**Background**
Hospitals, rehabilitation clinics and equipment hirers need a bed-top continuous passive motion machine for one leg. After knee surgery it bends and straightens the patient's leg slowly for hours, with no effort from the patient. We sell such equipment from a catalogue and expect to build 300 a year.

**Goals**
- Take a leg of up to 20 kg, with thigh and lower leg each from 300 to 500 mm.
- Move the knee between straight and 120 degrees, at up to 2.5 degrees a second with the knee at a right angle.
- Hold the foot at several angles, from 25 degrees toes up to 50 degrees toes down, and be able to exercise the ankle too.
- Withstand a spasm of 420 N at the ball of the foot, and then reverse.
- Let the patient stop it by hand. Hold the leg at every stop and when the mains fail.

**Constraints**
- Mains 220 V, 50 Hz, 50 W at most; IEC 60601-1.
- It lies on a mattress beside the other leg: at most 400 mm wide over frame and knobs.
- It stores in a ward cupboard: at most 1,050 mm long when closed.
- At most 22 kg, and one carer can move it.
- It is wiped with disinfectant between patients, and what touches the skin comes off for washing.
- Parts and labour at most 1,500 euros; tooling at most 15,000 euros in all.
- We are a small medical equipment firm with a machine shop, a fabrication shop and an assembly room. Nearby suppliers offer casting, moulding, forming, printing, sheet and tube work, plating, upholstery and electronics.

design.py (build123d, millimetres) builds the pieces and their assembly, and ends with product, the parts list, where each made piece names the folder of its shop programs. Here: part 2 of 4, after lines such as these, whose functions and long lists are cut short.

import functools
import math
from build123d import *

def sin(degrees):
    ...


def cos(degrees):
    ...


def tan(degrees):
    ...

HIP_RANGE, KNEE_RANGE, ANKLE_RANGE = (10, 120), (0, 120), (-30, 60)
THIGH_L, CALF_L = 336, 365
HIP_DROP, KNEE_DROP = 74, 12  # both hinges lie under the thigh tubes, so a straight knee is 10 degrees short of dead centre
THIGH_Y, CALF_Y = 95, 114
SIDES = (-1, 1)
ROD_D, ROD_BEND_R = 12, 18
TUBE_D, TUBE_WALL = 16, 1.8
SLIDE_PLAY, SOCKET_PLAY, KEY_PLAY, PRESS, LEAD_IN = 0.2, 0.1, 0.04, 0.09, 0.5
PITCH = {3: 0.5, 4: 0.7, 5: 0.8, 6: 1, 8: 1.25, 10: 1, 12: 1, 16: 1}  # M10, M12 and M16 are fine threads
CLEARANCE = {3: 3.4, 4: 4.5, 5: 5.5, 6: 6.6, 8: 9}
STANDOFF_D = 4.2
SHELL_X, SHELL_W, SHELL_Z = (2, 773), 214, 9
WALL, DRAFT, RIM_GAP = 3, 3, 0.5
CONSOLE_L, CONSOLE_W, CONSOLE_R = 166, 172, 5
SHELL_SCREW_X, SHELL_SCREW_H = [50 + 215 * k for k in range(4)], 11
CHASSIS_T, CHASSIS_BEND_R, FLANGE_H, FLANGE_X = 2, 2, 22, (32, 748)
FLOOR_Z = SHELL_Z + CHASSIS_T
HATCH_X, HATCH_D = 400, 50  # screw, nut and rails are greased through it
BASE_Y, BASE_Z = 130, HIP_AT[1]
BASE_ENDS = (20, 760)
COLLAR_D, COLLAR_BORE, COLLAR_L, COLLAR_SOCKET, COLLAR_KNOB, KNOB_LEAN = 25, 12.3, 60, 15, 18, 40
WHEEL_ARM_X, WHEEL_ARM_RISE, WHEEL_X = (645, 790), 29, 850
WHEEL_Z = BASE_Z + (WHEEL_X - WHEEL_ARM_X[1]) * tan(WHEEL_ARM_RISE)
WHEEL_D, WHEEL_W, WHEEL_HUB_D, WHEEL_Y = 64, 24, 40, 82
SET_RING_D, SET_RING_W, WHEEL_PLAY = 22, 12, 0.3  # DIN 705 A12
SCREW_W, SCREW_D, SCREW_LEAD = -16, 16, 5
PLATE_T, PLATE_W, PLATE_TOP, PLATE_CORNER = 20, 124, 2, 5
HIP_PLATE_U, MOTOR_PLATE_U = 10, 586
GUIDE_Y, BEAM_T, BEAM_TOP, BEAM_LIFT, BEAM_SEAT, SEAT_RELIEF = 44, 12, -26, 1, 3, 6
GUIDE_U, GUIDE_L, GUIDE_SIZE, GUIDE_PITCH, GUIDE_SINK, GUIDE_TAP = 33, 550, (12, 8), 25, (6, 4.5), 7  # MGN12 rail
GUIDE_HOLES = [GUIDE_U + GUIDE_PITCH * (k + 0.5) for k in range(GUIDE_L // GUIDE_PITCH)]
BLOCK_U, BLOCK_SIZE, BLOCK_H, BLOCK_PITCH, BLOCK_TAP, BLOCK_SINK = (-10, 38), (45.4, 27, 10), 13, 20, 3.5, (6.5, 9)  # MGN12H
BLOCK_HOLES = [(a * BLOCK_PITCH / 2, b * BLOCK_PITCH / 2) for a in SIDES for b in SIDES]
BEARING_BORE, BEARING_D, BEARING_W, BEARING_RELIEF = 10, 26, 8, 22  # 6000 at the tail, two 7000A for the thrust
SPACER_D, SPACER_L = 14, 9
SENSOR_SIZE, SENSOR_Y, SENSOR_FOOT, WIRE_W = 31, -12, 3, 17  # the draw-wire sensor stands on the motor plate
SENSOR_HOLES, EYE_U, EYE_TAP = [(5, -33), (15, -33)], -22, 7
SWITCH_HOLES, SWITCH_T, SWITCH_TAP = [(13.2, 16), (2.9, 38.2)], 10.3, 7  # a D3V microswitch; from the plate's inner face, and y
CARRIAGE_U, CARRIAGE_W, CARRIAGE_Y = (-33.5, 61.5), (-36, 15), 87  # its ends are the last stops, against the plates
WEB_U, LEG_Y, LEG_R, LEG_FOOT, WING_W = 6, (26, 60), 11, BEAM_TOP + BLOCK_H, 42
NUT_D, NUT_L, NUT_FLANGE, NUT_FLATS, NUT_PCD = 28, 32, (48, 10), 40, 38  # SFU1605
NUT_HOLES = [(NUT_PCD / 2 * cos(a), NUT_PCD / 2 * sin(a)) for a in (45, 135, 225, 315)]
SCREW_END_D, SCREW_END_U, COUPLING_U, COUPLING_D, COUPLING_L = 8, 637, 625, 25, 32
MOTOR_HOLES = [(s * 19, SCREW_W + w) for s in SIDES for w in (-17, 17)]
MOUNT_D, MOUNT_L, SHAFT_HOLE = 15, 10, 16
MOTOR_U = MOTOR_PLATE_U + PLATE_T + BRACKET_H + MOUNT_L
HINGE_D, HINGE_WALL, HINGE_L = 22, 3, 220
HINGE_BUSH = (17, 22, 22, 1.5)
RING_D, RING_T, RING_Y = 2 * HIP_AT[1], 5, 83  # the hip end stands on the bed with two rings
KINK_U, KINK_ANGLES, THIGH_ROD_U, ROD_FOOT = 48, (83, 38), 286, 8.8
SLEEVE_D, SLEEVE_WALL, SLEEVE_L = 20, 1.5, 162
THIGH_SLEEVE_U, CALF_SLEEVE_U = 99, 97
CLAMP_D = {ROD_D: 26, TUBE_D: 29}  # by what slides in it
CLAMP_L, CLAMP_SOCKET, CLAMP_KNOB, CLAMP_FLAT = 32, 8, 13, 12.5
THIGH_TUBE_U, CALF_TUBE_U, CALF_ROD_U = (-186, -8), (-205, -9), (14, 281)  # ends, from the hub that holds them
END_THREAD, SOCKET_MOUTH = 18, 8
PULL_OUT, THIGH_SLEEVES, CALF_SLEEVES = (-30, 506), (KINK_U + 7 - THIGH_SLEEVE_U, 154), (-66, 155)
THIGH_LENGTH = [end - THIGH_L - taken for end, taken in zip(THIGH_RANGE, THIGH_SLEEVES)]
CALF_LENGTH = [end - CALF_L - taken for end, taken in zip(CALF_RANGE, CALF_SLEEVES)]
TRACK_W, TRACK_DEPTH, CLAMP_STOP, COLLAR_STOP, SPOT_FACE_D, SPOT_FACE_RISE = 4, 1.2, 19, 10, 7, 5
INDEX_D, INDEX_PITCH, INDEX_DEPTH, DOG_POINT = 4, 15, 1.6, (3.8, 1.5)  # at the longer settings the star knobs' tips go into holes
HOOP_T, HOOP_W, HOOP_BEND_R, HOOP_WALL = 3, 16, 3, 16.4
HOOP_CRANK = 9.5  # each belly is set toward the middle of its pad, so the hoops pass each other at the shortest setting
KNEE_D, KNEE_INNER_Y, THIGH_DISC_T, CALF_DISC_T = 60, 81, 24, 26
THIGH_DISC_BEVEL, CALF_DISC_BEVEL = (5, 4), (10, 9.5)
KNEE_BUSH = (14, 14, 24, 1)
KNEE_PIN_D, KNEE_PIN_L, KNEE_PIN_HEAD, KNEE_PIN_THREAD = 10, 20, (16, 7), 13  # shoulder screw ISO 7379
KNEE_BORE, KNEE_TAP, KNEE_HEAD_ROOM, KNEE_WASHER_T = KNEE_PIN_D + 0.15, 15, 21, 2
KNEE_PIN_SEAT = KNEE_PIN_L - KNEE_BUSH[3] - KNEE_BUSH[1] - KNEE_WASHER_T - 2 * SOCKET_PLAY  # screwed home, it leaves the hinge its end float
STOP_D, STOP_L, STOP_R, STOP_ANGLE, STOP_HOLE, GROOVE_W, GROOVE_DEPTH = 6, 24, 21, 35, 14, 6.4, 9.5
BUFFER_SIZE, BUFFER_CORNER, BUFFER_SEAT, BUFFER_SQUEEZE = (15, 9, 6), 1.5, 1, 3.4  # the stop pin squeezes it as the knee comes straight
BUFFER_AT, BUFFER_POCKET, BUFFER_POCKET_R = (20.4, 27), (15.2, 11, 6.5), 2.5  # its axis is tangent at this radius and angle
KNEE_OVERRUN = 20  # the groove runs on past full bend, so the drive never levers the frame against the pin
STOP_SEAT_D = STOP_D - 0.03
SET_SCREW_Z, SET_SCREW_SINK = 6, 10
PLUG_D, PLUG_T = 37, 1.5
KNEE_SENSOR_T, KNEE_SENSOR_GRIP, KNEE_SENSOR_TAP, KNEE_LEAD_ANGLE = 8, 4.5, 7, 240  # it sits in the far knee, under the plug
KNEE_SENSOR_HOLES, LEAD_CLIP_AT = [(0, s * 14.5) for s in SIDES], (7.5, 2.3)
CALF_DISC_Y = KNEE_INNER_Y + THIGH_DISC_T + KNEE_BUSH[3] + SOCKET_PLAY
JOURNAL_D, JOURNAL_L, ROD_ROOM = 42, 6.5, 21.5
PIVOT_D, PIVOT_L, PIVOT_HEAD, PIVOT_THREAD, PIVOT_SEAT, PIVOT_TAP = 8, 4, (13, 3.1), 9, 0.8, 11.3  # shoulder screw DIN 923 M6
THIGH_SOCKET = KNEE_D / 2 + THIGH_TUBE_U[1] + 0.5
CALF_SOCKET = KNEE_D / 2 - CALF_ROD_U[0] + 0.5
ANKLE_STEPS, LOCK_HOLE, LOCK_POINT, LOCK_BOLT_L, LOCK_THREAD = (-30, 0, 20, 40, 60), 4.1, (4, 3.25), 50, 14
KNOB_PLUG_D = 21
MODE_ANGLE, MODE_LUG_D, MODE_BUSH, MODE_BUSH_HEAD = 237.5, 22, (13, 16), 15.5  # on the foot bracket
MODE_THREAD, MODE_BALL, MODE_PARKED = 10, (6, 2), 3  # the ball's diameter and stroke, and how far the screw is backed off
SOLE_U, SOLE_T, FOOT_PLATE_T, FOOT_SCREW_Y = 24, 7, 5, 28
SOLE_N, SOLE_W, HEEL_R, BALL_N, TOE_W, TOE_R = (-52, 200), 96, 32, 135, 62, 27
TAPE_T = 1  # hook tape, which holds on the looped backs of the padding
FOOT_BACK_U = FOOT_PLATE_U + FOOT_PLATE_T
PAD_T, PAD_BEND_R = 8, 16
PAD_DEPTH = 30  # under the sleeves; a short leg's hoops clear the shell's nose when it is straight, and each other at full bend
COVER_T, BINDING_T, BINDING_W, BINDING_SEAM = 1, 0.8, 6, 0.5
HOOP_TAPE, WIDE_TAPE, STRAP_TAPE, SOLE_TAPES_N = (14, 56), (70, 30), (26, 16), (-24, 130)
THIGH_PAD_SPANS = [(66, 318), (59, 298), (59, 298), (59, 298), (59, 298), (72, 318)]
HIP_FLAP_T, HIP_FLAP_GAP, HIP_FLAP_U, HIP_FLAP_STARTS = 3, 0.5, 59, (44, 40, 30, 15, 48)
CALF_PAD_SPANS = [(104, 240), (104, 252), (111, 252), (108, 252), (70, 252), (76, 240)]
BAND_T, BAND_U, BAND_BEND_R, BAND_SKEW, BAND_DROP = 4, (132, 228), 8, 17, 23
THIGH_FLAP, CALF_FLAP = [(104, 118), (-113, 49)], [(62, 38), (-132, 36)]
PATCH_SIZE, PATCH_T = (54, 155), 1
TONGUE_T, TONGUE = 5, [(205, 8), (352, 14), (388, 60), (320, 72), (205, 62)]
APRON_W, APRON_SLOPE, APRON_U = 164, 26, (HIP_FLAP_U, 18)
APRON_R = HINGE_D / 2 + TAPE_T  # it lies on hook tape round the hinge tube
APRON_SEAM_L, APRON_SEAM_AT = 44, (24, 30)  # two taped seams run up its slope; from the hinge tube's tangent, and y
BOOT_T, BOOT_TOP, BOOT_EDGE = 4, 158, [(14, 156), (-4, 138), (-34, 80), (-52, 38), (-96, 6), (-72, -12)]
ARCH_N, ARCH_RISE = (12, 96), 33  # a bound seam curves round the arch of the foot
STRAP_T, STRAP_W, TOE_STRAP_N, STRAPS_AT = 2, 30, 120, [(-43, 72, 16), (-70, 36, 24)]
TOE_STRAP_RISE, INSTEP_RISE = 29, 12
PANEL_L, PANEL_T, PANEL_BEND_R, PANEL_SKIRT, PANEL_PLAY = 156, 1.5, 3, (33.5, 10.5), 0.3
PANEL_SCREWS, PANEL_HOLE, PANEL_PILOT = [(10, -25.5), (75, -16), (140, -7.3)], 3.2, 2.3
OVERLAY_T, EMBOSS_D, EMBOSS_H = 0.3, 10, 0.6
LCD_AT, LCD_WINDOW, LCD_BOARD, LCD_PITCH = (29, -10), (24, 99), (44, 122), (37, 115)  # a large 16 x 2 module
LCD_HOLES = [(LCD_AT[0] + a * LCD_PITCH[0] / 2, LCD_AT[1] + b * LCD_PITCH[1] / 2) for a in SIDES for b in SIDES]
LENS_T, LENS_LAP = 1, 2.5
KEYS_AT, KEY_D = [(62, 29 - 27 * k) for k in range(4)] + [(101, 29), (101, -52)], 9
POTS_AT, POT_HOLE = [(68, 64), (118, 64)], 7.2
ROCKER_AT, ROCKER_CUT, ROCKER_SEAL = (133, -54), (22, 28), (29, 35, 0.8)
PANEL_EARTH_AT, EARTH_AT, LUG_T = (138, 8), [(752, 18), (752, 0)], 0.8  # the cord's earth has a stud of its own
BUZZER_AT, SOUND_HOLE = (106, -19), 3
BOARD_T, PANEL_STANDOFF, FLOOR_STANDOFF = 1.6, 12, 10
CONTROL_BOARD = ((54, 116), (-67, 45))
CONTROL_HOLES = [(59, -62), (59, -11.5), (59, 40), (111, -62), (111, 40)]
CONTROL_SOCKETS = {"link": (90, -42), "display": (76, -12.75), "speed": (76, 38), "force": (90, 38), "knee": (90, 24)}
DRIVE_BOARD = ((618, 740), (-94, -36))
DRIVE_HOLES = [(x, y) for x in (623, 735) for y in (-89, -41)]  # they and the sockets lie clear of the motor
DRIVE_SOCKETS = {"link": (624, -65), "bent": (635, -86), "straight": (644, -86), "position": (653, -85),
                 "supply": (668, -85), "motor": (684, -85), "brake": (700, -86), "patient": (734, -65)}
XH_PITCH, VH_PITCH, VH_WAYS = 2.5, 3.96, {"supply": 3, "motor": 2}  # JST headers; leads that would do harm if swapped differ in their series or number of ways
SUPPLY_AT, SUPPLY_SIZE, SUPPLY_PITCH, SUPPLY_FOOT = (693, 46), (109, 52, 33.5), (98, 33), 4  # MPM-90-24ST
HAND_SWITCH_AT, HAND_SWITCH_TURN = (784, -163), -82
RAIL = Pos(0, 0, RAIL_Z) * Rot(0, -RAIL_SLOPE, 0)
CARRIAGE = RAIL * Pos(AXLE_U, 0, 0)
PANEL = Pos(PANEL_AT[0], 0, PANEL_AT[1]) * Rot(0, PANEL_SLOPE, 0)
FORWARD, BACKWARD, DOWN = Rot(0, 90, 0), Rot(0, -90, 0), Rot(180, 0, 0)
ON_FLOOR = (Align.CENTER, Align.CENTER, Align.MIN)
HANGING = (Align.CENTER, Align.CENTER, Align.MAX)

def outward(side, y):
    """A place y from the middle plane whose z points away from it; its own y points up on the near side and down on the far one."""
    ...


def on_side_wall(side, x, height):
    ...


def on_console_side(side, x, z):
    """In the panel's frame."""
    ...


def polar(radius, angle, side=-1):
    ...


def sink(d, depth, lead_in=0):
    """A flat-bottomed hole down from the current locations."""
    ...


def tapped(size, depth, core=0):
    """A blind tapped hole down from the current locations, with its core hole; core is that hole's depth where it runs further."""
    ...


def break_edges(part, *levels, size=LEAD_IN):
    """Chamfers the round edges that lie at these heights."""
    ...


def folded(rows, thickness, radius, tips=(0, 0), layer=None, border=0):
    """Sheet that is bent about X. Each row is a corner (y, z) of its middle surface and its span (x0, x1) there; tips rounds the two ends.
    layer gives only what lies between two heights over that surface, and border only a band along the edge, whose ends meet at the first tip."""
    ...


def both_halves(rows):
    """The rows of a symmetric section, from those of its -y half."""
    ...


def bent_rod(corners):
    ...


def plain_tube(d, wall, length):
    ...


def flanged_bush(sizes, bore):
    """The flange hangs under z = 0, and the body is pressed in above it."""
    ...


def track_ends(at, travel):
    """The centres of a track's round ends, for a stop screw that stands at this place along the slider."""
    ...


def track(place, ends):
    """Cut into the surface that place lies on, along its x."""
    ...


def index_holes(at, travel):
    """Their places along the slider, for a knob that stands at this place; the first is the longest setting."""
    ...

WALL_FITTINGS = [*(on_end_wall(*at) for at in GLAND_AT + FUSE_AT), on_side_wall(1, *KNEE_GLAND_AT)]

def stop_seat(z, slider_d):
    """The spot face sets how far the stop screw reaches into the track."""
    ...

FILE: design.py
def sole_outline(inset):
    """x across the foot, y from heel to toe."""
    half, (heel, toe) = SOLE_W / 2 - inset, SOLE_N
    with BuildSketch() as sole:
        Polygon((-half, heel + inset), (half, heel + inset), (half, BALL_N), (TOE_W / 2 - inset, toe - inset),
                (inset - TOE_W / 2, toe - inset), (-half, BALL_N), align=None)
        fillet(sole.vertices().group_by(Axis.Y)[0], HEEL_R - inset)
        fillet(sole.vertices().group_by(Axis.Y)[-1], TOE_R - inset)
    return sole.sketch


def make_foot_plate():
    outline = sole_outline(1)
    with BuildPart() as plate:
        extrude(outline, amount=FOOT_PLATE_T)
        with Locations(*((s * FOOT_SCREW_Y, 0) for s in SIDES)):
            Hole(CLEARANCE[6] / 2)
    return plate.part


# ---- Thigh and calf frames
def make_hinge_tube():
    tube = plain_tube(HINGE_D, HINGE_WALL, HINGE_L)
    with BuildPart() as hinge:
        add(tube)
        with Locations(DOWN, (0, 0, HINGE_L)):
            sink(HINGE_BUSH[0], HINGE_BUSH[1] + 1, LEAD_IN)
        with Locations(*(Pos(HINGE_D / 2, 0, HINGE_L / 2 + s * THIGH_Y) * FORWARD for s in SIDES)):
            sink(ROD_D + SOCKET_PLAY, HINGE_D / 2)
    return hinge.part


def make_hip_ring():
    return plain_tube(RING_D, (RING_D - HINGE_D - SLIDE_PLAY) / 2, RING_T)


def make_hinge_bush():
    return flanged_bush(HINGE_BUSH, ROD_D + SLIDE_PLAY)


def thigh_rod_path():
    """From the hinge tube's wall, in the hip's frame."""
    first, second = KINK_ANGLES
    reach = (HIP_DROP - KINK_U * tan(second)) / (sin(first) - cos(first) * tan(second))
    return [*((r * cos(first), 0, r * sin(first)) for r in (ROD_FOOT, reach)), (KINK_U, 0, HIP_DROP), (THIGH_ROD_U, 0, HIP_DROP)]


THIGH_ROD_TRACK = track_ends(THIGH_SLEEVE_U + CLAMP_STOP, THIGH_SLEEVES)
THIGH_ROD_HOLES = [Pos(u, 0, HIP_DROP) * outward(1, ROD_D / 2) for u in index_holes(THIGH_SLEEVE_U + CLAMP_KNOB, THIGH_SLEEVES)]


def make_thigh_rod():
    blank, groove = bent_rod(thigh_rod_path()), track(Pos(0, 0, HIP_DROP - ROD_D / 2) * DOWN, THIGH_ROD_TRACK)
    with BuildPart() as rod:
        add(blank)
        extrude(groove, amount=-TRACK_DEPTH, mode=Mode.SUBTRACT)
        with Locations(*THIGH_ROD_HOLES):
            sink(INDEX_D, ROD_D)
    return rod.part


def make_sleeve():
    return plain_tube(SLEEVE_D, SLEEVE_WALL, SLEEVE_L - 2 * (CLAMP_L - CLAMP_SOCKET))


def clamp_collar(slider_d):
    """The star knob goes in from either side; the hoop is bolted to the flat on +x, and the stop screw lies opposite."""
    with BuildPart() as collar:
        Cylinder(CLAMP_D[slider_d] / 2, CLAMP_L, align=ON_FLOOR)
        Hole((slider_d + SLIDE_PLAY) / 2)
        with Locations((0, 0, CLAMP_L)):
            sink(SLEEVE_D + SOCKET_PLAY, CLAMP_SOCKET)
        break_edges(collar, 0, CLAMP_L)
        split(bisect_by=Plane.YZ.offset(CLAMP_FLAT), keep=Keep.BOTTOM)
        with Locations(Pos(CLAMP_FLAT, 0, CLAMP_KNOB) * FORWARD):
            sink(4, CLAMP_FLAT)
        with Locations(Pos(0, 0, CLAMP_KNOB) * Rot(90, 0, 0)):
            Hole(3)
        stop_seat(CLAMP_STOP, slider_d)
    return collar.part


def make_rod_collar():
    return clamp_collar(ROD_D)


def make_tube_collar():
    return clamp_collar(TUBE_D)


def hoop(y):
    """Ties the two sleeves together and carries the pad"""
    top, span = CLAMP_FLAT + HOOP_T / 2, (-HOOP_W / 2, HOOP_W / 2)
    half = [(-y - 9, top, *span), (HOOP_WALL - y, top, *span), (HOOP_WALL - y, -20, *span), (53 - y, -PAD_DEPTH - TAPE_T - HOOP_T / 2, *(u + HOOP_CRANK for u in span))]
    strip = folded(both_halves(half), HOOP_T, HOOP_BEND_R, (7, 7))
    with BuildPart() as part:
        add(strip)
        with Locations(*((0, s * y, top) for s in SIDES)):
            Hole(CLEARANCE[4] / 2, HOOP_T)
    return part.part


def make_thigh_hoop():
    return hoop(THIGH_Y)


def make_calf_hoop():
    return hoop(CALF_Y)


# Of each slider: its diameter, its ends, how far from its threaded end the collar's mouth stands, and its travel
SLIDERS = {"Thigh tube": (TUBE_D, THIGH_TUBE_U, THIGH_L + THIGH_TUBE_U[1] - THIGH_SLEEVE_U - SLEEVE_L, THIGH_LENGTH),
           "Calf tube": (TUBE_D, CALF_TUBE_U, CALF_L + CALF_TUBE_U[1] - CALF_SLEEVE_U - SLEEVE_L, CALF_LENGTH),
           "Calf rod": (ROD_D, CALF_ROD_U, CALF_SLEEVE_U - CALF_ROD_U[0], CALF_SLEEVES)}


def slider(d, ends, mouth, travel):
    """The end at z = 0 has a fine thread; it is screwed into a hub and locked with its track, on -x, downward."""
    groove = track(Pos(-d / 2, 0, 0) * BACKWARD, track_ends(mouth + CLAMP_STOP, travel))
    with BuildPart() as part:
        Cylinder(d / 2, ends[1] - ends[0], align=ON_FLOOR)
        break_edges(part, 0, ends[1] - ends[0], size=0.7)
        if d == TUBE_D:
            Hole(d / 2 - TUBE_WALL)
        extrude(groove, amount=-TRACK_DEPTH, mode=Mode.SUBTRACT)
        with Locations(*(Pos(0, 0, z) * outward(1, d / 2) for z in index_holes(mouth + CLAMP_KNOB, travel))):
            sink(INDEX_D, d)
    return part.part


def make_thigh_tube():
    return slider(*SLIDERS["Thigh tube"])


def make_calf_tube():
    return slider(*SLIDERS["Calf tube"])


def make_calf_rod():
    return slider(*SLIDERS["Calf rod"])


def groove_ends():
    """The stop pin's tip meets the first end, under the buffer, with the knee straight."""
    play = math.degrees((GROOVE_W - STOP_D) / 2 / STOP_R)
    return -STOP_ANGLE - KNEE_RANGE[0] - play, -STOP_ANGLE - KNEE_RANGE[1] - KNEE_OVERRUN


def buffer_seat(side):
    """On the floor of the buffer's pocket, where the stop pin's centre stands as it touches the buffer; x is the way it goes on."""
    (r, angle), floor = BUFFER_AT, THIGH_DISC_T - BUFFER_POCKET[2]
    return Rot(0, 0, side * angle) * Pos(r, side * (STOP_R * sin(STOP_ANGLE - angle) + BUFFER_SQUEEZE), floor) * Rot(0, 0, -90 * side)


BUFFER_END = STOP_D / 2 - BUFFER_SEAT + BUFFER_SIZE[0]


def buffer_pocket():
    """It leaves the buffer room to bulge, and is wider than the groove, so the buffer stays in it."""
    with BuildSketch() as pocket:
        with Locations((BUFFER_END, 0)):
            RectangleRounded(*BUFFER_POCKET[:2], BUFFER_POCKET_R, align=(Align.MAX, Align.CENTER))
    return pocket.sketch


def make_knee_buffer():
    """Of 90 Shore A. Squeezed by a quarter it gives 400 N, and the two start the knee off straight with 17 N m"""
    with BuildPart() as buffer:
        with BuildSketch():
            with Locations((BUFFER_END, 0)):
                RectangleRounded(*BUFFER_SIZE[:2], BUFFER_CORNER, align=(Align.MAX, Align.CENTER))
            Circle(STOP_D / 2, mode=Mode.SUBTRACT)
        extrude(amount=BUFFER_SIZE[2])
    return buffer.part


def thigh_disc(side):
    r, (across, along) = KNEE_D / 2, THIGH_DISC_BEVEL
    tube_z, pocket = THIGH_Y - KNEE_INNER_Y, buffer_seat(side) * buffer_pocket()
    start, end = groove_ends()
    with BuildPart() as disc:
        with BuildSketch(Plane.XZ):
            Polygon((0, 0), (r - across, 0), (r, along), (r, THIGH_DISC_T - LEAD_IN), (r - LEAD_IN, THIGH_DISC_T), (0, THIGH_DISC_T), align=None)
        revolve(axis=Axis.Z)
        with Locations((0, 0, THIGH_DISC_T)):
            sink(KNEE_PIN_D, KNEE_PIN_SEAT, LEAD_IN)
            tapped(8, KNEE_PIN_SEAT + KNEE_TAP)
        with Locations(Pos(-r, -side * KNEE_DROP, tube_z) * BACKWARD):
            tapped(TUBE_D, THIGH_SOCKET)
            sink(TUBE_D + SOCKET_PLAY, SOCKET_MOUTH)
            sink(ROD_D + 0.5, r + ROD_ROOM)  # room for the thigh rod at the shortest setting
        with BuildSketch(Plane.XY.offset(THIGH_DISC_T)):
            with BuildLine(mode=Mode.PRIVATE) as arc:
                CenterArc((0, 0), STOP_R, -side * start, -side * (end - start))
            SlotArc(arc.edge(), GROOVE_W)
        extrude(amount=-GROOVE_DEPTH, mode=Mode.SUBTRACT)
        extrude(pocket, amount=BUFFER_POCKET[2], mode=Mode.SUBTRACT)
    return disc.part


def make_near_thigh_disc():
    return thigh_disc(-1)


def make_far_thigh_disc():
    return thigh_disc(1)


def make_calf_disc():
    """One piece for both sides: the stop pin takes the lower of its two holes, and the set screw, which keeps the bush from turning, the upper."""
    r, (across, along) = KNEE_D / 2, CALF_DISC_BEVEL
    with BuildPart() as disc:
        with BuildSketch(Plane.XZ):
            Polygon((0, 0), (r - LEAD_IN, 0), (r, LEAD_IN), (r, CALF_DISC_T - along), (r - across, CALF_DISC_T), (0, CALF_DISC_T), align=None)
        revolve(axis=Axis.Z)
        with Locations(DOWN):
            sink(KNEE_BUSH[0], CALF_DISC_T, LEAD_IN)
        with Locations((0, 0, CALF_DISC_T)):
            sink(KNEE_HEAD_ROOM, CALF_DISC_T - KNEE_BUSH[1])
            sink(PLUG_D + SLIDE_PLAY, PLUG_T)
        with Locations(*((*at, CALF_DISC_T - PLUG_T) for at in KNEE_SENSOR_HOLES)):
            tapped(3, KNEE_SENSOR_TAP)
        with Locations(Pos(r, 0, CALF_Y - CALF_DISC_Y) * FORWARD):
            tapped(ROD_D, CALF_SOCKET)
        with Locations(*(Pos(*polar(STOP_R, STOP_ANGLE, s)) * DOWN for s in SIDES)):
            sink(STOP_SEAT_D, STOP_HOLE + 1)
        with Locations(*(Pos(0, 0, SET_SCREW_Z) * outward(s, r) for s in SIDES)):
            sink(5, r)
            sink(CLEARANCE[5], SET_SCREW_SINK)
    return disc.part


def make_knee_bush():
    return flanged_bush(KNEE_BUSH, KNEE_BORE)


def round_plug(d):
    with BuildPart() as plug:
        Cylinder(d / 2, PLUG_T, align=ON_FLOOR)
    return plug.part


def make_knee_plug():
    """Self-adhesive; it covers the head of the knee screw, or the knee sensor."""
    return round_plug(PLUG_D)


def make_knob_plug():
    return round_plug(KNOB_PLUG_D)


PAD_FOAM, PAD_COVER = (-PAD_T / 2, PAD_T / 2 - COVER_T), (PAD_T / 2 - COVER_T, PAD_T / 2)
PAD_BINDING, WRAP_BINDING = (PAD_T / 2, PAD_T / 2 + BINDING_T), (-BAND_T / 2 - BINDING_T, -BAND_T / 2)


def trough_corners(y, heights):
    return [(22 - y, heights[0]), *both_halves([(22 - y, -16), (55 - y, PAD_T / 2 - PAD_DEPTH)]), (y - 22, heights[1])]


def trough(y, heights, spans, tips, layer, border):
    """A layer of a pad that lies in the hoops: the heights of its near and far wing, and its span at each corner from near to far."""
    return folded([(*corner, *span) for corner, span in zip(trough_corners(y, heights), spans)], PAD_T, PAD_BEND_R, tips, layer, border)


def make_thigh_pad(layer=PAD_FOAM, border=0):
    return trough(THIGH_Y, (22, 54), THIGH_PAD_SPANS, (13, 34), layer, border)


def make_thigh_cover():
    return make_thigh_pad(PAD_COVER)


def make_thigh_pad_binding():
    return make_thigh_pad(PAD_BINDING, BINDING_W)


def make_calf_pad(layer=PAD_FOAM, border=0):
    return trough(CALF_Y, (16, 20), CALF_PAD_SPANS, (16, 20), layer, border)


def make_calf_cover():
    return make_calf_pad(PAD_COVER)


def make_calf_pad_binding():
    return make_calf_pad(PAD_BINDING, BINDING_W)


def make_hip_flap():
    """Sewn to the apron, it stays at the hip, and the thigh pad slides over it when the thigh is shortened."""
    rows = [(*corner, start, HIP_FLAP_U) for corner, start in zip(trough_corners(THIGH_Y, (0, 36))[1:], HIP_FLAP_STARTS)]
    top = -PAD_T / 2 - HIP_FLAP_GAP
    return folded(rows, PAD_T, PAD_BEND_R, (4, 4), (top - HIP_FLAP_T, top))


def hook_tape(size):
    with BuildPart() as tape:
        with BuildSketch():
            RectangleRounded(*size, 3)
        extrude(amount=TAPE_T)
    return tape.part


def make_hoop_tape():
    return hook_tape(HOOP_TAPE)


def make_wide_tape():
    return hook_tape(WIDE_TAPE)


def make_strap_tape():
    return hook_tape(STRAP_TAPE)


def wrap(y, flap, skew, tip, layer, border):
    """A sling under the pad that goes up round both sleeves; the hook tape under its flap closes it over the leg."""
    (y0, z0), (y1, z1) = flap
    wall, bottom, slope = y + SLEEVE_D / 2 + 3, -PAD_DEPTH - BAND_T / 2, (z0 - z1) / (y0 - y1)
    under = z1 - (BAND_T + TAPE_T) * math.hypot(1, slope)
    tail = [(at, under + (at - y1) * slope, *BAND_U) for at in (55 - wall, -wall)]
    sling = both_halves([(-wall, -BAND_DROP, *BAND_U), (52 - y, bottom, *BAND_U)])
    shoulder = [(wall, 8, *BAND_U)] if y0 < y else []
    over = [(y0, z0, BAND_U[0] + skew, BAND_U[1] + skew), (y1, z1, *BAND_U), (*tip, *BAND_U)]
    return folded([*tail, *sling, *shoulder, *over], BAND_T, BAND_BEND_R, (8, 35), layer, border)


def make_thigh_wrap(layer=None, border=0):
    return wrap(THIGH_Y, THIGH_FLAP, BAND_SKEW, (-121, 5), layer, border)


def make_thigh_wrap_binding():
    return make_thigh_wrap(WRAP_BINDING, BINDING_W)


def make_calf_wrap(layer=None, border=0):
    return wrap(CALF_Y, CALF_FLAP, 0, (-138, -10), layer, border)


def make_calf_wrap_binding():
    return make_calf_wrap(WRAP_BINDING, BINDING_W)


def on_flap(flap, skew):
    """On the flap's middle surface at its near corner; y runs across the leg."""
    (y0, z0), (y1, z1) = flap
    lie = Pos(sum(BAND_U) / 2, y1, z1) * Rot(math.degrees(math.atan2(z0 - z1, y0 - y1)), 0, 0)
    return lie * Rot(0, 0, -math.degrees(skew / math.hypot(y0 - y1, z0 - z1)))


def make_wrap_patch():
    with BuildPart() as patch:
        with BuildSketch():
            RectangleRounded(*PATCH_SIZE, 23)
        extrude(amount=PATCH_T)
    return patch.part


def binding(outline):
    with BuildPart() as band:
        with BuildSketch():
            add(outline)
            offset(amount=-BINDING_W, mode=Mode.SUBTRACT)
        extrude(amount=BINDING_T)
    return band.part


def tongue_outline():
    with BuildSketch() as outline:
        Polygon(*TONGUE, align=None)
        fillet(outline.vertices(), 22)
    return outline.sketch


def make_knee_tongue():
    outline = tongue_outline()
    with BuildPart() as tongue:
        extrude(outline, amount=TONGUE_T)
    return tongue.part


def make_tongue_binding():
    return binding(tongue_outline())


def make_hip_apron():
    """Wraps the hinge tube, whose axis is x, and runs on under the hip flap."""
    r, span = APRON_R + BAND_T / 2, (-APRON_W / 2, APRON_W / 2)
    apex, ledge = -r / tan(APRON_SLOPE / 2), HIP_DROP - PAD_DEPTH - HIP_FLAP_GAP - HIP_FLAP_T - BAND_T / 2
    corners = [(APRON_U[0], ledge), (apex + (ledge + r) / tan(APRON_SLOPE), ledge), (apex, -r), (APRON_U[1], -r)]
    return folded([(*corner, *span) for corner in corners], BAND_T, APRON_R, (6, 14))


def make_apron_tape():
    """Round the hip side of the hinge tube, whose axis is x; the apron covers it and peels off for washing."""
    with BuildPart() as tape:
        with BuildSketch(Plane.YZ):
            Circle(APRON_R)
            Circle(HINGE_D / 2, mode=Mode.SUBTRACT)
            Rectangle(2 * APRON_R, 3 * APRON_R, align=(Align.MAX, Align.CENTER), mode=Mode.INTERSECT)
        extrude(amount=APRON_W / 2 - 2, both=True)
    return tape.part


def make_apron_seam():
    with BuildPart() as tape:
        with BuildSketch():
            RectangleRounded(APRON_SEAM_L, BINDING_W, 1)
        extrude(amount=BINDING_T)
    return tape.part


def make_sole_pad():
    outline = sole_outline(0)
    with BuildPart() as pad:
        extrude(outline, amount=SOLE_T)
    return pad.part


def make_sole_binding():
    return binding(sole_outline(0))


def boot_quarter(bottom):
    """The boot from the side, down to this height."""
    with BuildSketch() as quarter:
        Polygon((FOOT_BACK_U, bottom), (FOOT_BACK_U, BOOT_TOP), *BOOT_EDGE, (BOOT_EDGE[-1][0], bottom), align=None)
        fillet([v for v in quarter.vertices() if v.X < FOOT_BACK_U - 1 and v.Y > bottom + 1], 10)
    return quarter.sketch


def make_boot():
    y, heel, span = (SOLE_W + BOOT_T) / 2, SOLE_N[0] - BOOT_T / 2, (-120, FOOT_BACK_U)
    cup, quarter = folded(both_halves([(-y, SOLE_N[1], *span), (-y, heel, *span)]), BOOT_T, HEEL_R), Plane.XZ * boot_quarter(heel - 10)
    with BuildPart() as boot:
        add(cup)
        extrude(quarter, amount=SOLE_W, both=True, mode=Mode.INTERSECT)
    return boot.part


def make_boot_binding():
    """Round each flat side, down to the seam of the heel, and along the seam of the arch."""
    edge = binding(boot_quarter(SOLE_N[0] + HEEL_R))
    with BuildPart() as band:
        add(edge)
        with BuildSketch():
            with BuildLine(mode=Mode.PRIVATE) as seam:
                SagittaArc(*((FOOT_BACK_U - 1, n) for n in ARCH_N), ARCH_RISE)
            SlotArc(seam.edge(), BINDING_W)
            split(bisect_by=Plane.YZ.offset(FOOT_BACK_U), keep=Keep.BOTTOM)
        extrude(amount=BINDING_T)
    return band.part


BOOT_Y = SOLE_W / 2 + BOOT_T
STRAP_Y, STRAP_SPAN = BOOT_Y + TAPE_T + STRAP_T / 2, (-STRAP_W / 2, STRAP_W / 2)


def make_toe_strap():
    back = FOOT_BACK_U + 3
    half = [(-1, back), (-STRAP_Y, back), (-STRAP_Y, -22), (-20, -TOE_STRAP_RISE)]
    return folded(both_halves([(*corner, *STRAP_SPAN) for corner in half]), STRAP_T, STRAP_T)


def make_instep_strap():
    half = [(-STRAP_Y, 40), (-STRAP_Y, -2), (-20, -INSTEP_RISE)]
    return folded(both_halves([(*corner, *STRAP_SPAN) for corner in half]), STRAP_T, 6, (5, 5))

# ---- Panel and boards
def panel_openings(rocker_room=0):
    with BuildSketch() as openings:
        with Locations(LCD_AT):
            RectangleRounded(*LCD_WINDOW, 1.5)
        with Locations(*POTS_AT):
            Circle(POT_HOLE / 2)
        with Locations(ROCKER_AT):
            Rectangle(ROCKER_CUT[0], ROCKER_CUT[1] + rocker_room)
    return openings.sketch


def make_panel():
    y, drop = CONSOLE_W / 2 + (PANEL_T / 2 + PANEL_PLAY) / cos(DRAFT), PANEL_SKIRT[0] + 5
    half = [(-y - drop * tan(DRAFT), -drop, 0, PANEL_L), (-y + PANEL_T / 2 * tan(DRAFT), PANEL_T / 2, 0, PANEL_L)]
    saddle, openings = folded(both_halves(half), PANEL_T, PANEL_BEND_R), panel_openings()
    with BuildPart() as panel:
        add(saddle)
        with BuildSketch(Plane.XZ) as skirt:
            Polygon((0, 5), (0, -PANEL_SKIRT[0]), (PANEL_L, -PANEL_SKIRT[1] + 2), (PANEL_L, 5), align=None)
            fillet([v for v in skirt.vertices() if v.Y < 0], 3)
        extrude(amount=CONSOLE_W, both=True, mode=Mode.INTERSECT)
        extrude(openings, amount=PANEL_T, mode=Mode.SUBTRACT)
        with Locations(*KEYS_AT):
            Hole(KEY_D / 2 + 0.5, 2 * PANEL_T)
        with Locations(BUZZER_AT):
            Hole(SOUND_HOLE / 2, 2 * PANEL_T)
        with Locations(*LCD_HOLES, *CONTROL_HOLES):
            Hole(STANDOFF_D / 2, 2 * PANEL_T)
        with Locations(PANEL_EARTH_AT):
            Hole(2, 2 * PANEL_T)
        with Locations(*(on_console_side(side, *at) for side in SIDES for at in PANEL_SCREWS)):
            Hole(PANEL_HOLE / 2, 2 * PANEL_T)
    return panel.part


def overlay_blank():
    openings = panel_openings(1.6)
    with BuildPart() as film:
        with BuildSketch():
            with Locations((PANEL_L / 2, 0)):
                RectangleRounded(PANEL_L - 2, CONSOLE_W - 8, 3)
            add(openings, mode=Mode.SUBTRACT)
        extrude(amount=OVERLAY_T)
    return film.part


def embosses(z, mode):
    """Over the keys, as the film's face at this height lies."""
    with Locations(*((*at, z) for at in KEYS_AT)):
        r = EMBOSS_D / 2 + z * tan(22.5)
        Cone(r + EMBOSS_H, r, EMBOSS_H, align=ON_FLOOR, mode=mode)


def make_overlay():
    """The film seals the keys and the clinched standoffs; over the sound hole it is the buzzer's diaphragm."""
    blank = overlay_blank()
    with BuildPart() as film:
        add(blank)
        embosses(OVERLAY_T, Mode.ADD)
        embosses(0, Mode.SUBTRACT)
    return film.part


def make_lens():
    with BuildPart() as lens:
        with BuildSketch():
            RectangleRounded(LCD_WINDOW[0] + 2 * LENS_LAP, LCD_WINDOW[1] + 2 * LENS_LAP, 2)
        extrude(amount=LENS_T)
    return lens.part


def bare_board(edges, holes):
    (x0, x1), (y0, y1) = edges
    with BuildPart() as board:
        with Locations(((x0 + x1) / 2, (y0 + y1) / 2)):
            Box(x1 - x0, y1 - y0, BOARD_T, align=ON_FLOOR)
        with Locations(*holes):
            Hole(3.2 / 2)
    return board.part


def make_control_board():
    return bare_board(CONTROL_BOARD, CONTROL_HOLES)


def make_drive_board():
    blank = bare_board(DRIVE_BOARD, DRIVE_HOLES)
    with BuildPart() as board:
        add(blank)
        for name, count in VH_WAYS.items():
            with Locations(DRIVE_SOCKETS[name]), GridLocations(0, VH_PITCH, 1, count):
                Hole(1.7 / 2)  # for the pins of JST VH headers
    return board.part


# ---- Standard parts
HEADS = {"ISO7380": {4: (7.6, 2.2), 5: (9.5, 2.75), 6: (10.5, 3.3)}, "ISO7045": {3: (5.6, 2.4), 4: (8, 3.1)}, "ISO4762": {3: (5.5, 3), 5: (8.5, 5)}, "TAPPING": {2.9: (5.5, 2.4)}}


def screw(standard, d, length):
    head_d, head_h = HEADS[standard][d]
    with BuildPart() as part:
        Cylinder(head_d / 2, head_h, align=ON_FLOOR)
        fillet(part.edges().sort_by(Axis.Z)[-1], head_h * (0.1 if standard == "ISO4762" else 0.7))
        Cylinder(d / 2, length, align=HANGING)
        with BuildSketch(Plane.XY.offset(head_h)):
            if standard in ("ISO7380", "ISO4762"):
                RegularPolygon(d / 3, 6, major_radius=False)
            else:
                Rectangle(0.8 * d, 0.2 * d)
                Rectangle(0.2 * d, 0.8 * d)
        extrude(amount=-head_h / 2, mode=Mode.SUBTRACT)
    return part.part


def make_beam_screw():
    with BuildPart() as part:
        Cone(3, 6.72, 3.72, align=HANGING)
        Cylinder(3, 30, align=HANGING)
        with BuildSketch():
            RegularPolygon(2, 6, major_radius=False)
        extrude(amount=-2.2, mode=Mode.SUBTRACT)
    return part.part


def make_knee_screw():
    with BuildPart() as part:
        Cylinder(KNEE_PIN_HEAD[0] / 2, KNEE_PIN_HEAD[1], align=ON_FLOOR)
        break_edges(part, KNEE_PIN_HEAD[1])
        Cylinder((KNEE_PIN_D - 0.03) / 2, KNEE_PIN_L, align=HANGING)
        Cylinder(4, KNEE_PIN_L + KNEE_PIN_THREAD, align=HANGING)
        with BuildSketch(Plane.XY.offset(KNEE_PIN_HEAD[1])):
            RegularPolygon(2.5, 6, major_radius=False)
        extrude(amount=-4.2, mode=Mode.SUBTRACT)
    return part.part


def pin(d, length, align=ON_FLOOR):
    with BuildPart() as part:
        Cylinder(d / 2, length, align=align)
        chamfer(part.edges().filter_by(GeomType.CIRCLE), 0.3)
    return part.part


def make_set_screw():
    blank = pin(5, 20, HANGING)
    with BuildPart() as part:
        add(blank)
        with BuildSketch():
            RegularPolygon(1.25, 6, major_radius=False)
        extrude(amount=-3, mode=Mode.SUBTRACT)
    return part.part


def ring(bore, d, height):
    return plain_tube(d, (d - bore) / 2, height)


def hex_nut(d, flats, height, dome=0):
    with BuildPart() as nut:
        with BuildSketch():
            RegularPolygon(flats / 2, 6, major_radius=False)
        extrude(amount=height)
        if dome:
            Cylinder(0.475 * flats, dome, align=ON_FLOOR)
            fillet(nut.edges().sort_by(Axis.Z)[-1], 0.45 * flats)
        Cylinder(d / 2, 1.2 * d if dome else height, align=ON_FLOOR, mode=Mode.SUBTRACT)
    return nut.part


def make_motor_nut():
    nut = hex_nut(4, 7, 3.2)
    with BuildPart() as part:
        add(nut)
        Cylinder(3.2, 5, align=ON_FLOOR)
        Hole(2)
    return part.part


def make_locknut():
    with BuildPart() as nut:
        with BuildSketch():
            RectangleRounded(16, 16, 3)
            Circle(BEARING_BORE / 2, mode=Mode.SUBTRACT)
        extrude(amount=8)
    return nut.part


def stepped(*steps, bore=0):
    """A round part from (diameter, from z, to z)."""
    with BuildPart() as part:
        for d, z0, z1 in steps:
            with Locations((0, 0, z0)):
                Cylinder(d / 2, z1 - z0, align=ON_FLOOR)
        if bore:
            Hole(bore / 2)
    return part.part


def block(length, width, height):
    with BuildPart() as part:
        Box(length, width, height, align=ON_FLOOR)
    return part.part


def xh_plug(count):
    return block(6, (count + 1) * XH_PITCH, 10)


def vh_plug(count):
    return block(8, round(count * VH_PITCH + 1), 15)


def rubber_foot(height):
    with BuildPart() as foot:
        Cone(8.4, 10, height, align=HANGING)
    return foot.part


def make_star_knob():
    """The tip of its stud is the origin."""
    with BuildPart() as knob:
        with BuildSketch(Plane.XY.offset(19)) as star:
            Circle(20)
            with PolarLocations(25, 6):
                Circle(9, mode=Mode.SUBTRACT)
            fillet(star.vertices(), 2.5)
        extrude(amount=13)
        fillet(knob.faces().sort_by(Axis.Z)[-1].edges(), 2)
        with Locations((0, 0, 32)):
            sink(17, 1.5, 1.5)
        with Locations((0, 0, 10)):
            Cone(7.5, 9, 9, align=ON_FLOOR)
        Cylinder(DOG_POINT[0] / 2, 10, align=ON_FLOOR)
        with Locations((0, 0, DOG_POINT[1])):
            Cylinder(3, 10, align=ON_FLOOR)
    return knob.part


def make_set_ring():
    with BuildPart() as part:
        Cylinder(SET_RING_D / 2, SET_RING_W, align=ON_FLOOR)
        break_edges(part, 0, SET_RING_W, size=1)
        Hole((ROD_D + SOCKET_PLAY) / 2)
        with Locations(Pos(SET_RING_D / 2, 0, SET_RING_W / 2) * FORWARD):
            sink(6, SET_RING_D / 2)
    return part.part


def make_tyre():
    with BuildPart() as tyre:
        Cylinder(WHEEL_D / 2, WHEEL_W)
        fillet(tyre.edges().filter_by(GeomType.CIRCLE), 7)
        Hole(WHEEL_HUB_D / 2)
    return tyre.part


def make_wheel_hub():
    with BuildPart() as hub:
        Cylinder(WHEEL_HUB_D / 2, WHEEL_W - 5)
        Cylinder(SET_RING_D / 2, WHEEL_W)
        Hole((ROD_D + WHEEL_PLAY) / 2)
    return hub.part


def make_ankle_bolt():
    """The tip of its point is the origin."""
    return stepped((LOCK_POINT[0], 0, LOCK_BOLT_L), (6, LOCK_POINT[1], LOCK_BOLT_L))


def make_pivot_screw():
    with BuildPart() as part:
        Cylinder(PIVOT_HEAD[0] / 2, PIVOT_HEAD[1], align=ON_FLOOR)
        break_edges(part, PIVOT_HEAD[1])
        Cylinder((PIVOT_D - 0.03) / 2, PIVOT_L, align=HANGING)
        Cylinder(3, PIVOT_L + PIVOT_THREAD, align=HANGING)
        with Locations((0, 0, PIVOT_HEAD[1])):
            Box(1.6, PIVOT_HEAD[0], 1.6, align=HANGING, mode=Mode.SUBTRACT)
    return part.part


def make_hatch_plug():
    """z = 0 is the chassis' underside."""
    with BuildPart() as plug:
        Cylinder(HATCH_D / 2 + 3, 1.5, align=HANGING)
        Cylinder(HATCH_D / 2 - 0.1, 8, align=ON_FLOOR)
        with Locations((0, 0, CHASSIS_T + 0.05)):
            Cone(HATCH_D / 2 + 0.4, HATCH_D / 2 - 0.1, 4, align=ON_FLOOR)
        Cylinder(HATCH_D / 2 - 1.2, 8, align=ON_FLOOR, mode=Mode.SUBTRACT)
    return plug.part


def make_mode_screw():
    """z = 0 is the end of its thread, from which the sprung ball stands out."""
    ball, stroke = MODE_BALL
    with BuildPart() as part:
        Cylinder(MODE_THREAD / 2, MODE_BUSH[1], align=HANGING)
        with BuildSketch(Plane.XY.offset(-MODE_BUSH[1])):
            Circle(9)
            with PolarLocations(9.4, 18):
                Circle(0.9, mode=Mode.SUBTRACT)
        extrude(amount=-6)
        with Locations((0, 0, stroke - ball / 2)):
            Sphere(ball / 2)
    return part.part


def make_knee_sensor():
    with BuildPart() as sensor:
        Cylinder(PLUG_D / 2, KNEE_SENSOR_T, align=ON_FLOOR)
        with Locations(DOWN):
            sink(16, 3)
        with Locations(*((*at, KNEE_SENSOR_T) for at in KNEE_SENSOR_HOLES)):
            CounterBoreHole(CLEARANCE[3] / 2, 3, KNEE_SENSOR_T - KNEE_SENSOR_GRIP)
    return sensor.part


def make_knee_magnet():
    """Its plug is bonded into the socket of the knee screw, which is fast to the thigh."""
    with BuildPart() as magnet:
        Cylinder(6, 3, align=ON_FLOOR)
        with BuildSketch():
            RegularPolygon((5 - KEY_PLAY) / 2, 6, major_radius=False)
        extrude(amount=-4)
    return magnet.part


def make_lead_clip():
    """Its tab takes the place of a washer."""
    with BuildPart() as clip:
        with BuildSketch():
            Circle(4.5)
            Rectangle(9, LEAD_CLIP_AT[0], align=(Align.CENTER, Align.MIN))
            Circle(2.15, mode=Mode.SUBTRACT)
        extrude(amount=0.8)
        with BuildSketch(Plane.YZ):
            with Locations(LEAD_CLIP_AT):
                Circle(LEAD_CLIP_AT[1])
                Circle(1.5, mode=Mode.SUBTRACT)
        extrude(amount=4.5, both=True)
    return clip.part


def make_gland():
    with BuildPart() as gland:
        with BuildSketch():
            RegularPolygon(7.5, 6, major_radius=False)
        extrude(amount=3.5)
        with Locations((0, 0, 5.5)):
            Cylinder(8.35, 16.5, align=ON_FLOOR)
        fillet(gland.edges().sort_by(Axis.Z)[-1], 3)
        Cylinder(6, 16)
        Hole(3.3)
    return gland.part


# ---- Bought units
SCREW_START = HIP_PLATE_U + PLATE_T - BEARING_W - 1
THRUST_U = MOTOR_PLATE_U + PLATE_T - 2 * BEARING_W
LOCKNUT_U = MOTOR_PLATE_U + PLATE_T + SPACER_L


def make_ball_screw():
    """z is the rail's u."""
    body = (SCREW_START + BEARING_W, THRUST_U)
    with BuildPart() as spindle:
        for d, u0, u1 in ((BEARING_BORE, SCREW_START, COUPLING_U - 1), (SPACER_D, *body), (SCREW_D, body[0] + 2, body[1] - 5), (SCREW_END_D, body[1], SCREW_END_U)):
            with Locations((0, 0, u0)):
                Cylinder(d / 2, u1 - u0, align=ON_FLOOR)
        with Locations((SCREW_END_D - 0.5, 0, SCREW_END_U)):
            Box(SCREW_END_D, SCREW_END_D, SCREW_END_U - COUPLING_U, align=HANGING, mode=Mode.SUBTRACT)
    return spindle.part


def make_ball_nut():
    with BuildPart() as nut:
        with BuildSketch():
            Circle(NUT_FLANGE[0] / 2)
            Rectangle(NUT_FLATS, NUT_FLANGE[0], mode=Mode.INTERSECT)
            with Locations(*NUT_HOLES, *((0, s * NUT_PCD / 2) for s in SIDES)):
                Circle(CLEARANCE[5] / 2, mode=Mode.SUBTRACT)
        extrude(amount=NUT_FLANGE[1])
        Cylinder(NUT_D / 2, NUT_L, align=HANGING)
        Hole(SCREW_D / 2 + 0.05)
    return nut.part


def guide_section(play=0):
    """Of the rail, which stands on z = 0, with the groove in which the balls run along each side."""
    width, height = GUIDE_SIZE
    with BuildSketch(Plane.YZ) as section:
        Rectangle(width + 2 * play, height + play, align=(Align.CENTER, Align.MIN))
        with Locations(*((s * width / 2, height - 2.5) for s in SIDES)):
            Rectangle(2 - 2 * play, 2 - 2 * play, mode=Mode.SUBTRACT)
    return section.sketch


def make_guide_rail():
    """x is the rail's u."""
    section = Pos(GUIDE_U, 0, 0) * guide_section()
    with BuildPart() as rail:
        extrude(section, amount=GUIDE_L)
        with Locations(*((u, 0, GUIDE_SIZE[1]) for u in GUIDE_HOLES)):
            CounterBoreHole(3.5 / 2, GUIDE_SINK[0] / 2, GUIDE_SINK[1])
    return rail.part


def make_guide_block():
    """z = 0 is the foot of its rail."""
    channel = guide_section(0.03)
    with BuildPart() as slide:
        with Locations((0, 0, BLOCK_H)):
            Box(*BLOCK_SIZE, align=HANGING)
        extrude(channel, amount=BLOCK_SIZE[0], both=True, mode=Mode.SUBTRACT)
        with Locations(*((*at, BLOCK_H) for at in BLOCK_HOLES)):
            sink(3, BLOCK_TAP)
    return slide.part


def make_coupling():
    with BuildPart() as coupling:
        Cylinder(COUPLING_D / 2 - 1, COUPLING_L, align=ON_FLOOR)
        for z in (0, COUPLING_L - 12):
            with Locations((0, 0, z)):
                Cylinder(COUPLING_D / 2, 12, align=ON_FLOOR)
        Hole(SCREW_END_D / 2)
    return coupling.part


GEARBOX_L, CAN_AT, CAN_D, CAN_END, BRAKE_D, BRAKE_L = 40, (20, 20), 50, 94, 42, 30
MOTOR_SHAFT_L = MOTOR_U - COUPLING_U - COUPLING_L + 12


def make_gearmotor():
    """x points down, and z runs into the gearbox from its mounting face."""
    with BuildPart() as motor:
        with BuildSketch():
            with Locations((6, 0)):
                RectangleRounded(64, 54, 9)
        extrude(amount=GEARBOX_L)
        with Locations(Pos(CAN_AT[0], 27, CAN_AT[1]) * Rot(-90, 0, 0)):
            Cylinder(CAN_D / 2, CAN_END - 27 - 6, align=ON_FLOOR)
            Cylinder(8, CAN_END - 27, align=ON_FLOOR)
        with Locations(Pos(CAN_AT[0], 0, CAN_AT[1]) * outward(-1, 27)):
            Cylinder(BRAKE_D / 2, BRAKE_L, align=ON_FLOOR)  # the brake, on the worm's free end
        Cylinder(7, 3, align=HANGING)
        Cylinder(SCREW_END_D / 2 + 0.03, 2 * 20, mode=Mode.SUBTRACT)
        with Locations(*(Pos(SCREW_W - w, y) * DOWN for y, w in MOTOR_HOLES)):
            sink(4, 10)
    return motor.part


def make_motor_shaft():
    with BuildPart() as shaft:
        with Locations((0, 0, -MOTOR_SHAFT_L)):
            Cylinder(SCREW_END_D / 2, MOTOR_SHAFT_L + 19.9, align=ON_FLOOR)
        with Locations((SCREW_END_D - 0.5, 0, -MOTOR_SHAFT_L)):
            Box(SCREW_END_D, SCREW_END_D, 14, align=ON_FLOOR, mode=Mode.SUBTRACT)
    return shaft.part


def make_limit_switch():
    """Its front is flush with the plate's inner face, x = 0."""
    with BuildPart() as switch:
        with BuildSketch():
            with Locations((-8, -27)):
                RectangleRounded(16, 28, 2)
            with Locations(*((-back, -y) for back, y in SWITCH_HOLES)):
                Circle(1.6, mode=Mode.SUBTRACT)
        extrude(amount=SWITCH_T)
        with Locations((-5, -45, SWITCH_T / 2), (-11, -45, SWITCH_T / 2)):
            Box(0.8, 8, 4.8)
    return switch.part


def make_switch_lever():
    """Its roller stands 11.6 off the switch when free, and trips it at 7.6 +-1.2."""
    with BuildPart() as lever:
        with BuildSketch(Plane.XY.offset(3)):
            Polygon((0, -15), (0, -18), (6.7, -47), (7.1, -47), (0.4, -18), (0.4, -15), align=None)
            with Locations((9.2, -47)):
                Circle(2.4)
                Circle(2, mode=Mode.SUBTRACT)
        extrude(amount=4.3)
    return lever.part


def make_wire_sensor():
    """It stands on the motor plate, whose inner face is x = 0, and its wire leaves toward -x."""
    far = SENSOR_HOLES[0][1] - 5
    with BuildPart() as sensor:
        with Locations((SENSOR_SIZE / 2, SENSOR_Y, 0)):
            Box(SENSOR_SIZE, SENSOR_SIZE, SENSOR_SIZE, align=ON_FLOOR)
        fillet(sensor.edges().filter_by(Axis.Y).group_by(Axis.Z)[-1], 8)
        with Locations((PLATE_T / 2, (far + SENSOR_Y) / 2, 0)):
            Box(PLATE_T, SENSOR_Y - far, SENSOR_FOOT, align=ON_FLOOR)
        with Locations(Pos(0, SENSOR_Y, WIRE_W - PLATE_TOP) * BACKWARD):
            Cylinder(3, 4, align=ON_FLOOR)
        with Locations(*SENSOR_HOLES):
            Hole(1.6)
    return sensor.part


def make_supply():
    """A potted block on a base, with a pair of screw terminals at each end."""
    length, width, height = SUPPLY_SIZE
    with BuildPart() as supply:
        Box(length, width, SUPPLY_FOOT, align=ON_FLOOR)
        Box(length - 22, width, height, align=ON_FLOOR)
        Box(length - 2, 20, 18, align=ON_FLOOR)
        with GridLocations(*SUPPLY_PITCH, 2, 2):
            Hole(3.5 / 2)
    return supply.part


def make_fuse_holder():
    with BuildPart() as holder:
        Cylinder(7.5, 7, align=ON_FLOOR)
        Cylinder(6, 10, align=HANGING)
        Cylinder(5, 24, align=HANGING)
        with Locations((0, -3, -24), (0, 3, -24)):
            Box(4.8, 0.8, 7, align=HANGING)
        with Locations((0, 0, 7)):
            Box(1.2, 9, 3, mode=Mode.SUBTRACT)
    return holder.part


def make_ring_terminal():
    with BuildPart() as lug:
        with BuildSketch():
            Circle(4.5)
            Rectangle(13, 5, align=(Align.MIN, Align.CENTER))
            Circle(2.15, mode=Mode.SUBTRACT)
        extrude(amount=LUG_T)
        with Locations((10, 0, 0)):
            Box(6, 5, 4, align=ON_FLOOR)
    return lug.part


def make_cable_clip():
    with BuildPart() as clip:
        Box(14, 14, 1.5, align=ON_FLOOR)
        Box(6, 8, 7.5, align=ON_FLOOR)
        with Locations(Pos(0, 0, 4) * FORWARD):
            Hole(2.2)
    return clip.part


LCD_HEIGHT = PANEL_STANDOFF - PANEL_T - LENS_T - 0.5


def make_display():
    with BuildPart() as display:
        Box(*LCD_BOARD, BOARD_T, align=HANGING)
        Box(35, 106, LCD_HEIGHT, align=ON_FLOOR)
        with GridLocations(*LCD_PITCH, 2, 2):
            Hole(1.6)
        with Locations((14, 0, -BOARD_T)):
            Box(6, 32, 8, align=HANGING)
    return display.part


def make_key():
    with BuildPart() as key:
        Box(6, 6, 4, align=ON_FLOOR)
        Cylinder(1.75, 8, align=ON_FLOOR)
        with Locations((0, 0, 7)):
            Cylinder(KEY_D / 2, PANEL_STANDOFF - 7 + EMBOSS_H - 0.2, align=ON_FLOOR)
        fillet(key.edges().sort_by(Axis.Z)[-1], 0.6)
    return key.part


def make_potentiometer():
    """z = 0 is the panel's underside."""
    with BuildPart() as pot:
        Cylinder(8.5, 9, align=HANGING)
        Cylinder(3.5, 6.5, align=ON_FLOOR)
        with Locations((0, -11, -3)):
            Box(14, 8, 2)
        with Locations((0, 0, 6.5)):
            sink(6.06, 12)
    return pot.part


def control_knob(d, height, skirt):
    """It sits on a 6 mm shaft, over the potentiometer's nut."""
    with BuildPart() as knob:
        with BuildSketch():
            Circle(d / 2)
            with PolarLocations(d / 2 + 0.6, 20):
                Circle(1, mode=Mode.SUBTRACT)
        extrude(amount=height - 1.5)
        Cylinder(d / 2 - 0.5, height, align=ON_FLOOR)
        Cone(skirt / 2, d / 2 + 0.1, 2.5, align=ON_FLOOR)
        with Locations((0, 0, height)):
            sink(d - 4, 0.4)  # the rim round its cap
        with Locations(DOWN):
            sink(14, 5)
            sink(6, 13)
    return knob.part


def make_rocker():
    """z = 0 is the face of its gasket."""
    with BuildPart() as rocker:
        with BuildSketch():
            RectangleRounded(25, 31, 1.5)
        extrude(amount=2)
        Box(ROCKER_CUT[0] - 0.2, ROCKER_CUT[1] - 0.2, 19, align=HANGING)
        with Locations((0, 0, -19)), GridLocations(10, 14, 2, 2):
            Box(0.8, 6.3, 8, align=HANGING)
        with BuildSketch(Plane.YZ):
            Polygon((-12, 2), (12, 2), (12, 7), (0, 3.8), (-12, 3), align=None)
        extrude(amount=9.5, both=True)
        with BuildSketch(Plane.YZ):
            half, under = ROCKER_CUT[1] / 2, -PANEL_T - OVERLAY_T - ROCKER_SEAL[2] - 0.05
            Polygon((-half - 0.6, under), (0.1 - half, -9), (half - 0.1, -9), (half + 0.6, under), align=None)  # its two catches
        extrude(amount=4, both=True)
    return rocker.part


def make_rocker_gasket():
    with BuildPart() as gasket:
        with BuildSketch():
            RectangleRounded(*ROCKER_SEAL[:2], 2.5)
            Rectangle(ROCKER_CUT[0], ROCKER_CUT[1] + 1.6, mode=Mode.SUBTRACT)
        extrude(amount=ROCKER_SEAL[2])
    return gasket.part


HAND_SWITCH = [(0, 15, 13), (6, 21, 18), (18, 26, 24), (38, 28, 31), (60, 31, 35), (80, 30, 31), (94, 24, 22), (102, 15, 13), (106, 5, 5)]  # x, half width, height


def make_hand_switch():
    with BuildPart() as case:
        for x, half, height in HAND_SWITCH:
            with BuildSketch(Plane.YZ.offset(x)):
                with BuildLine():
                    Bezier((-half, 0), (-half * 1.1, height * 4 / 3), (half * 1.1, height * 4 / 3), (half, 0))
                    Line((half, 0), (-half, 0))
                make_face()
        loft()
        with Locations((20, 0, 12)):
            Box(44, 0.8, 30, align=ON_FLOOR, mode=Mode.SUBTRACT)  # seam between its two buttons
        with Locations((42, 0, 22)):
            Box(0.8, 70, 20, align=ON_FLOOR, mode=Mode.SUBTRACT)
        with Locations(*((52, s * 106, 4) for s in SIDES)):
            Sphere(80, mode=Mode.SUBTRACT)  # a hollow in each flank, for thumb and fingers
    return case.part


def make_mains_plug():
    with BuildPart() as plug:
        with BuildSketch():
            Polygon((0, -6), (22, -16), (36, -16), (36, 16), (22, 16), (0, 6), align=None)
        extrude(amount=22)
        with Locations((45, -7, 6), (45, 7, 6), (45, 0, 16)):
            Box(18, 1.5, 6.3)
    return plug.part


def thread(d, start, end, male=False, pitch=None):
    return {"male": male, "d": d, "pitch": pitch or PITCH[d], "from": list(start), "to": list(end)}


def thread_at(place, d, depth):
    """A tapped hole that runs down from a place."""
    return thread(d, place.position, (place * Pos(0, 0, -depth)).position)


def cable(d, finish, *points, on=()):
    """A cable through these points; it leaves the first and reaches the last in line with their neighbours. on names the bodies of the first ones, and the rest lie on the base."""
    points = [p.position if isinstance(p, Location) else Vector(p) for p in points]
    ways = [(b - a).normalized() for a, b in zip(points, points[1:])]
    ways = [ways[0], *((a + b).normalized() for a, b in zip(ways, ways[1:])), ways[-1]]
    return {"d": d, "finish": finish, "through": [[body, list(p), list(w)] for body, p, w in zip([*on, *["base"] * len(points)], points, ways)]}


def copies(name, *numbers):
    return [f"{name}-{k}" for k in numbers]


def every(name, count):
    return copies(name, *range(1, count + 1))


def put(names, way=None, travel=30):
    step = {"put": [names] if isinstance(names, str) else names}
    return {**step, "from": list(way), "travel": travel} if way is not None else step


def group(name, *steps):
    return {"group": name, "steps": list(steps)}


def toward(frame, x=0, y=0, z=0):
    return (frame * Pos(x, y, z)).position - frame.position


if __name__ == "__main__":
    # Places that several copies share
    axis = RAIL * Pos(0, 0, SCREW_W) * FORWARD
    plate_back = MOTOR_PLATE_U + PLATE_T
    base_collars = [Pos(x, s * BASE_Y, BASE_Z) * Rot(-s * KNOB_LEAN, 0, 0) * turn
                    for x, turn in zip(BASE_ENDS, (FORWARD * Rot(0, 0, 180), BACKWARD)) for s in SIDES]
    shell_screws = [on_side_wall(s, x, SHELL_SCREW_H) for s in SIDES for x in SHELL_SCREW_X]
    end_fittings, knee_gland = WALL_FITTINGS[:4], WALL_FITTINGS[4]
    switches = [RAIL * Pos(HIP_PLATE_U + PLATE_T, 0, PLATE_TOP), RAIL * Pos(MOTOR_PLATE_U, 0, PLATE_TOP) * Rot(0, 0, 180)]
    sensor, wire_eye = RAIL * Pos(MOTOR_PLATE_U, 0, PLATE_TOP), CARRIAGE * Pos(EYE_U, SENSOR_Y, CARRIAGE_W[1])
    guides = [RAIL * Pos(0, s * GUIDE_Y, BEAM_TOP) for s in SIDES]
    motor = axis * Pos(0, 0, MOTOR_U)
    mounts = [RAIL * Pos(MOTOR_U - MOUNT_L, y, w) * FORWARD for y, w in MOTOR_HOLES]
    bearings = [axis * Pos(0, 0, u) for u in (SCREW_START, THRUST_U, THRUST_U + BEARING_W)]
    ball_nut = CARRIAGE * Pos(WEB_U, 0, SCREW_W) * FORWARD
    axles = [CARRIAGE * outward(s, 0) for s in SIDES]
    drive_board = Pos(0, 0, SHELL_Z + FLOOR_STANDOFF)
    drive_socket = {name: drive_board * Pos(*at, BOARD_T) for name, at in DRIVE_SOCKETS.items()}
    under_panel = PANEL * Pos(0, 0, PANEL_T - PANEL_STANDOFF)
    control_socket = {name: under_panel * Pos(*at, -BOARD_T) * DOWN for name, at in CONTROL_SOCKETS.items()}
    panel_face = PANEL * Pos(0, 0, PANEL_T + OVERLAY_T)
    pots = [PANEL * Pos(*at) for at in POTS_AT]
    earths = [*(Pos(*at, FLOOR_Z) for at in EARTH_AT), PANEL * Pos(*PANEL_EARTH_AT) * DOWN]
    lugs = [place * Rot(0, 0, turn) for place, turn in zip(earths, (90, 270, 90))]
    rocker = panel_face * Pos(*ROCKER_AT, ROCKER_SEAL[2])
    hand_switch = Pos(*HAND_SWITCH_AT) * Rot(0, 0, HAND_SWITCH_TURN)
    mains_plug = Pos(760, 370)
    wheel_axis = Pos(WHEEL_X, 0, WHEEL_Z)
    set_rings = [wheel_axis * Rot(0, 60, 0) * outward(s, y) for s in SIDES
                 for y in (WHEEL_Y - WHEEL_W / 2 - WHEEL_PLAY - SET_RING_W, WHEEL_Y + WHEEL_W / 2 + WHEEL_PLAY)]
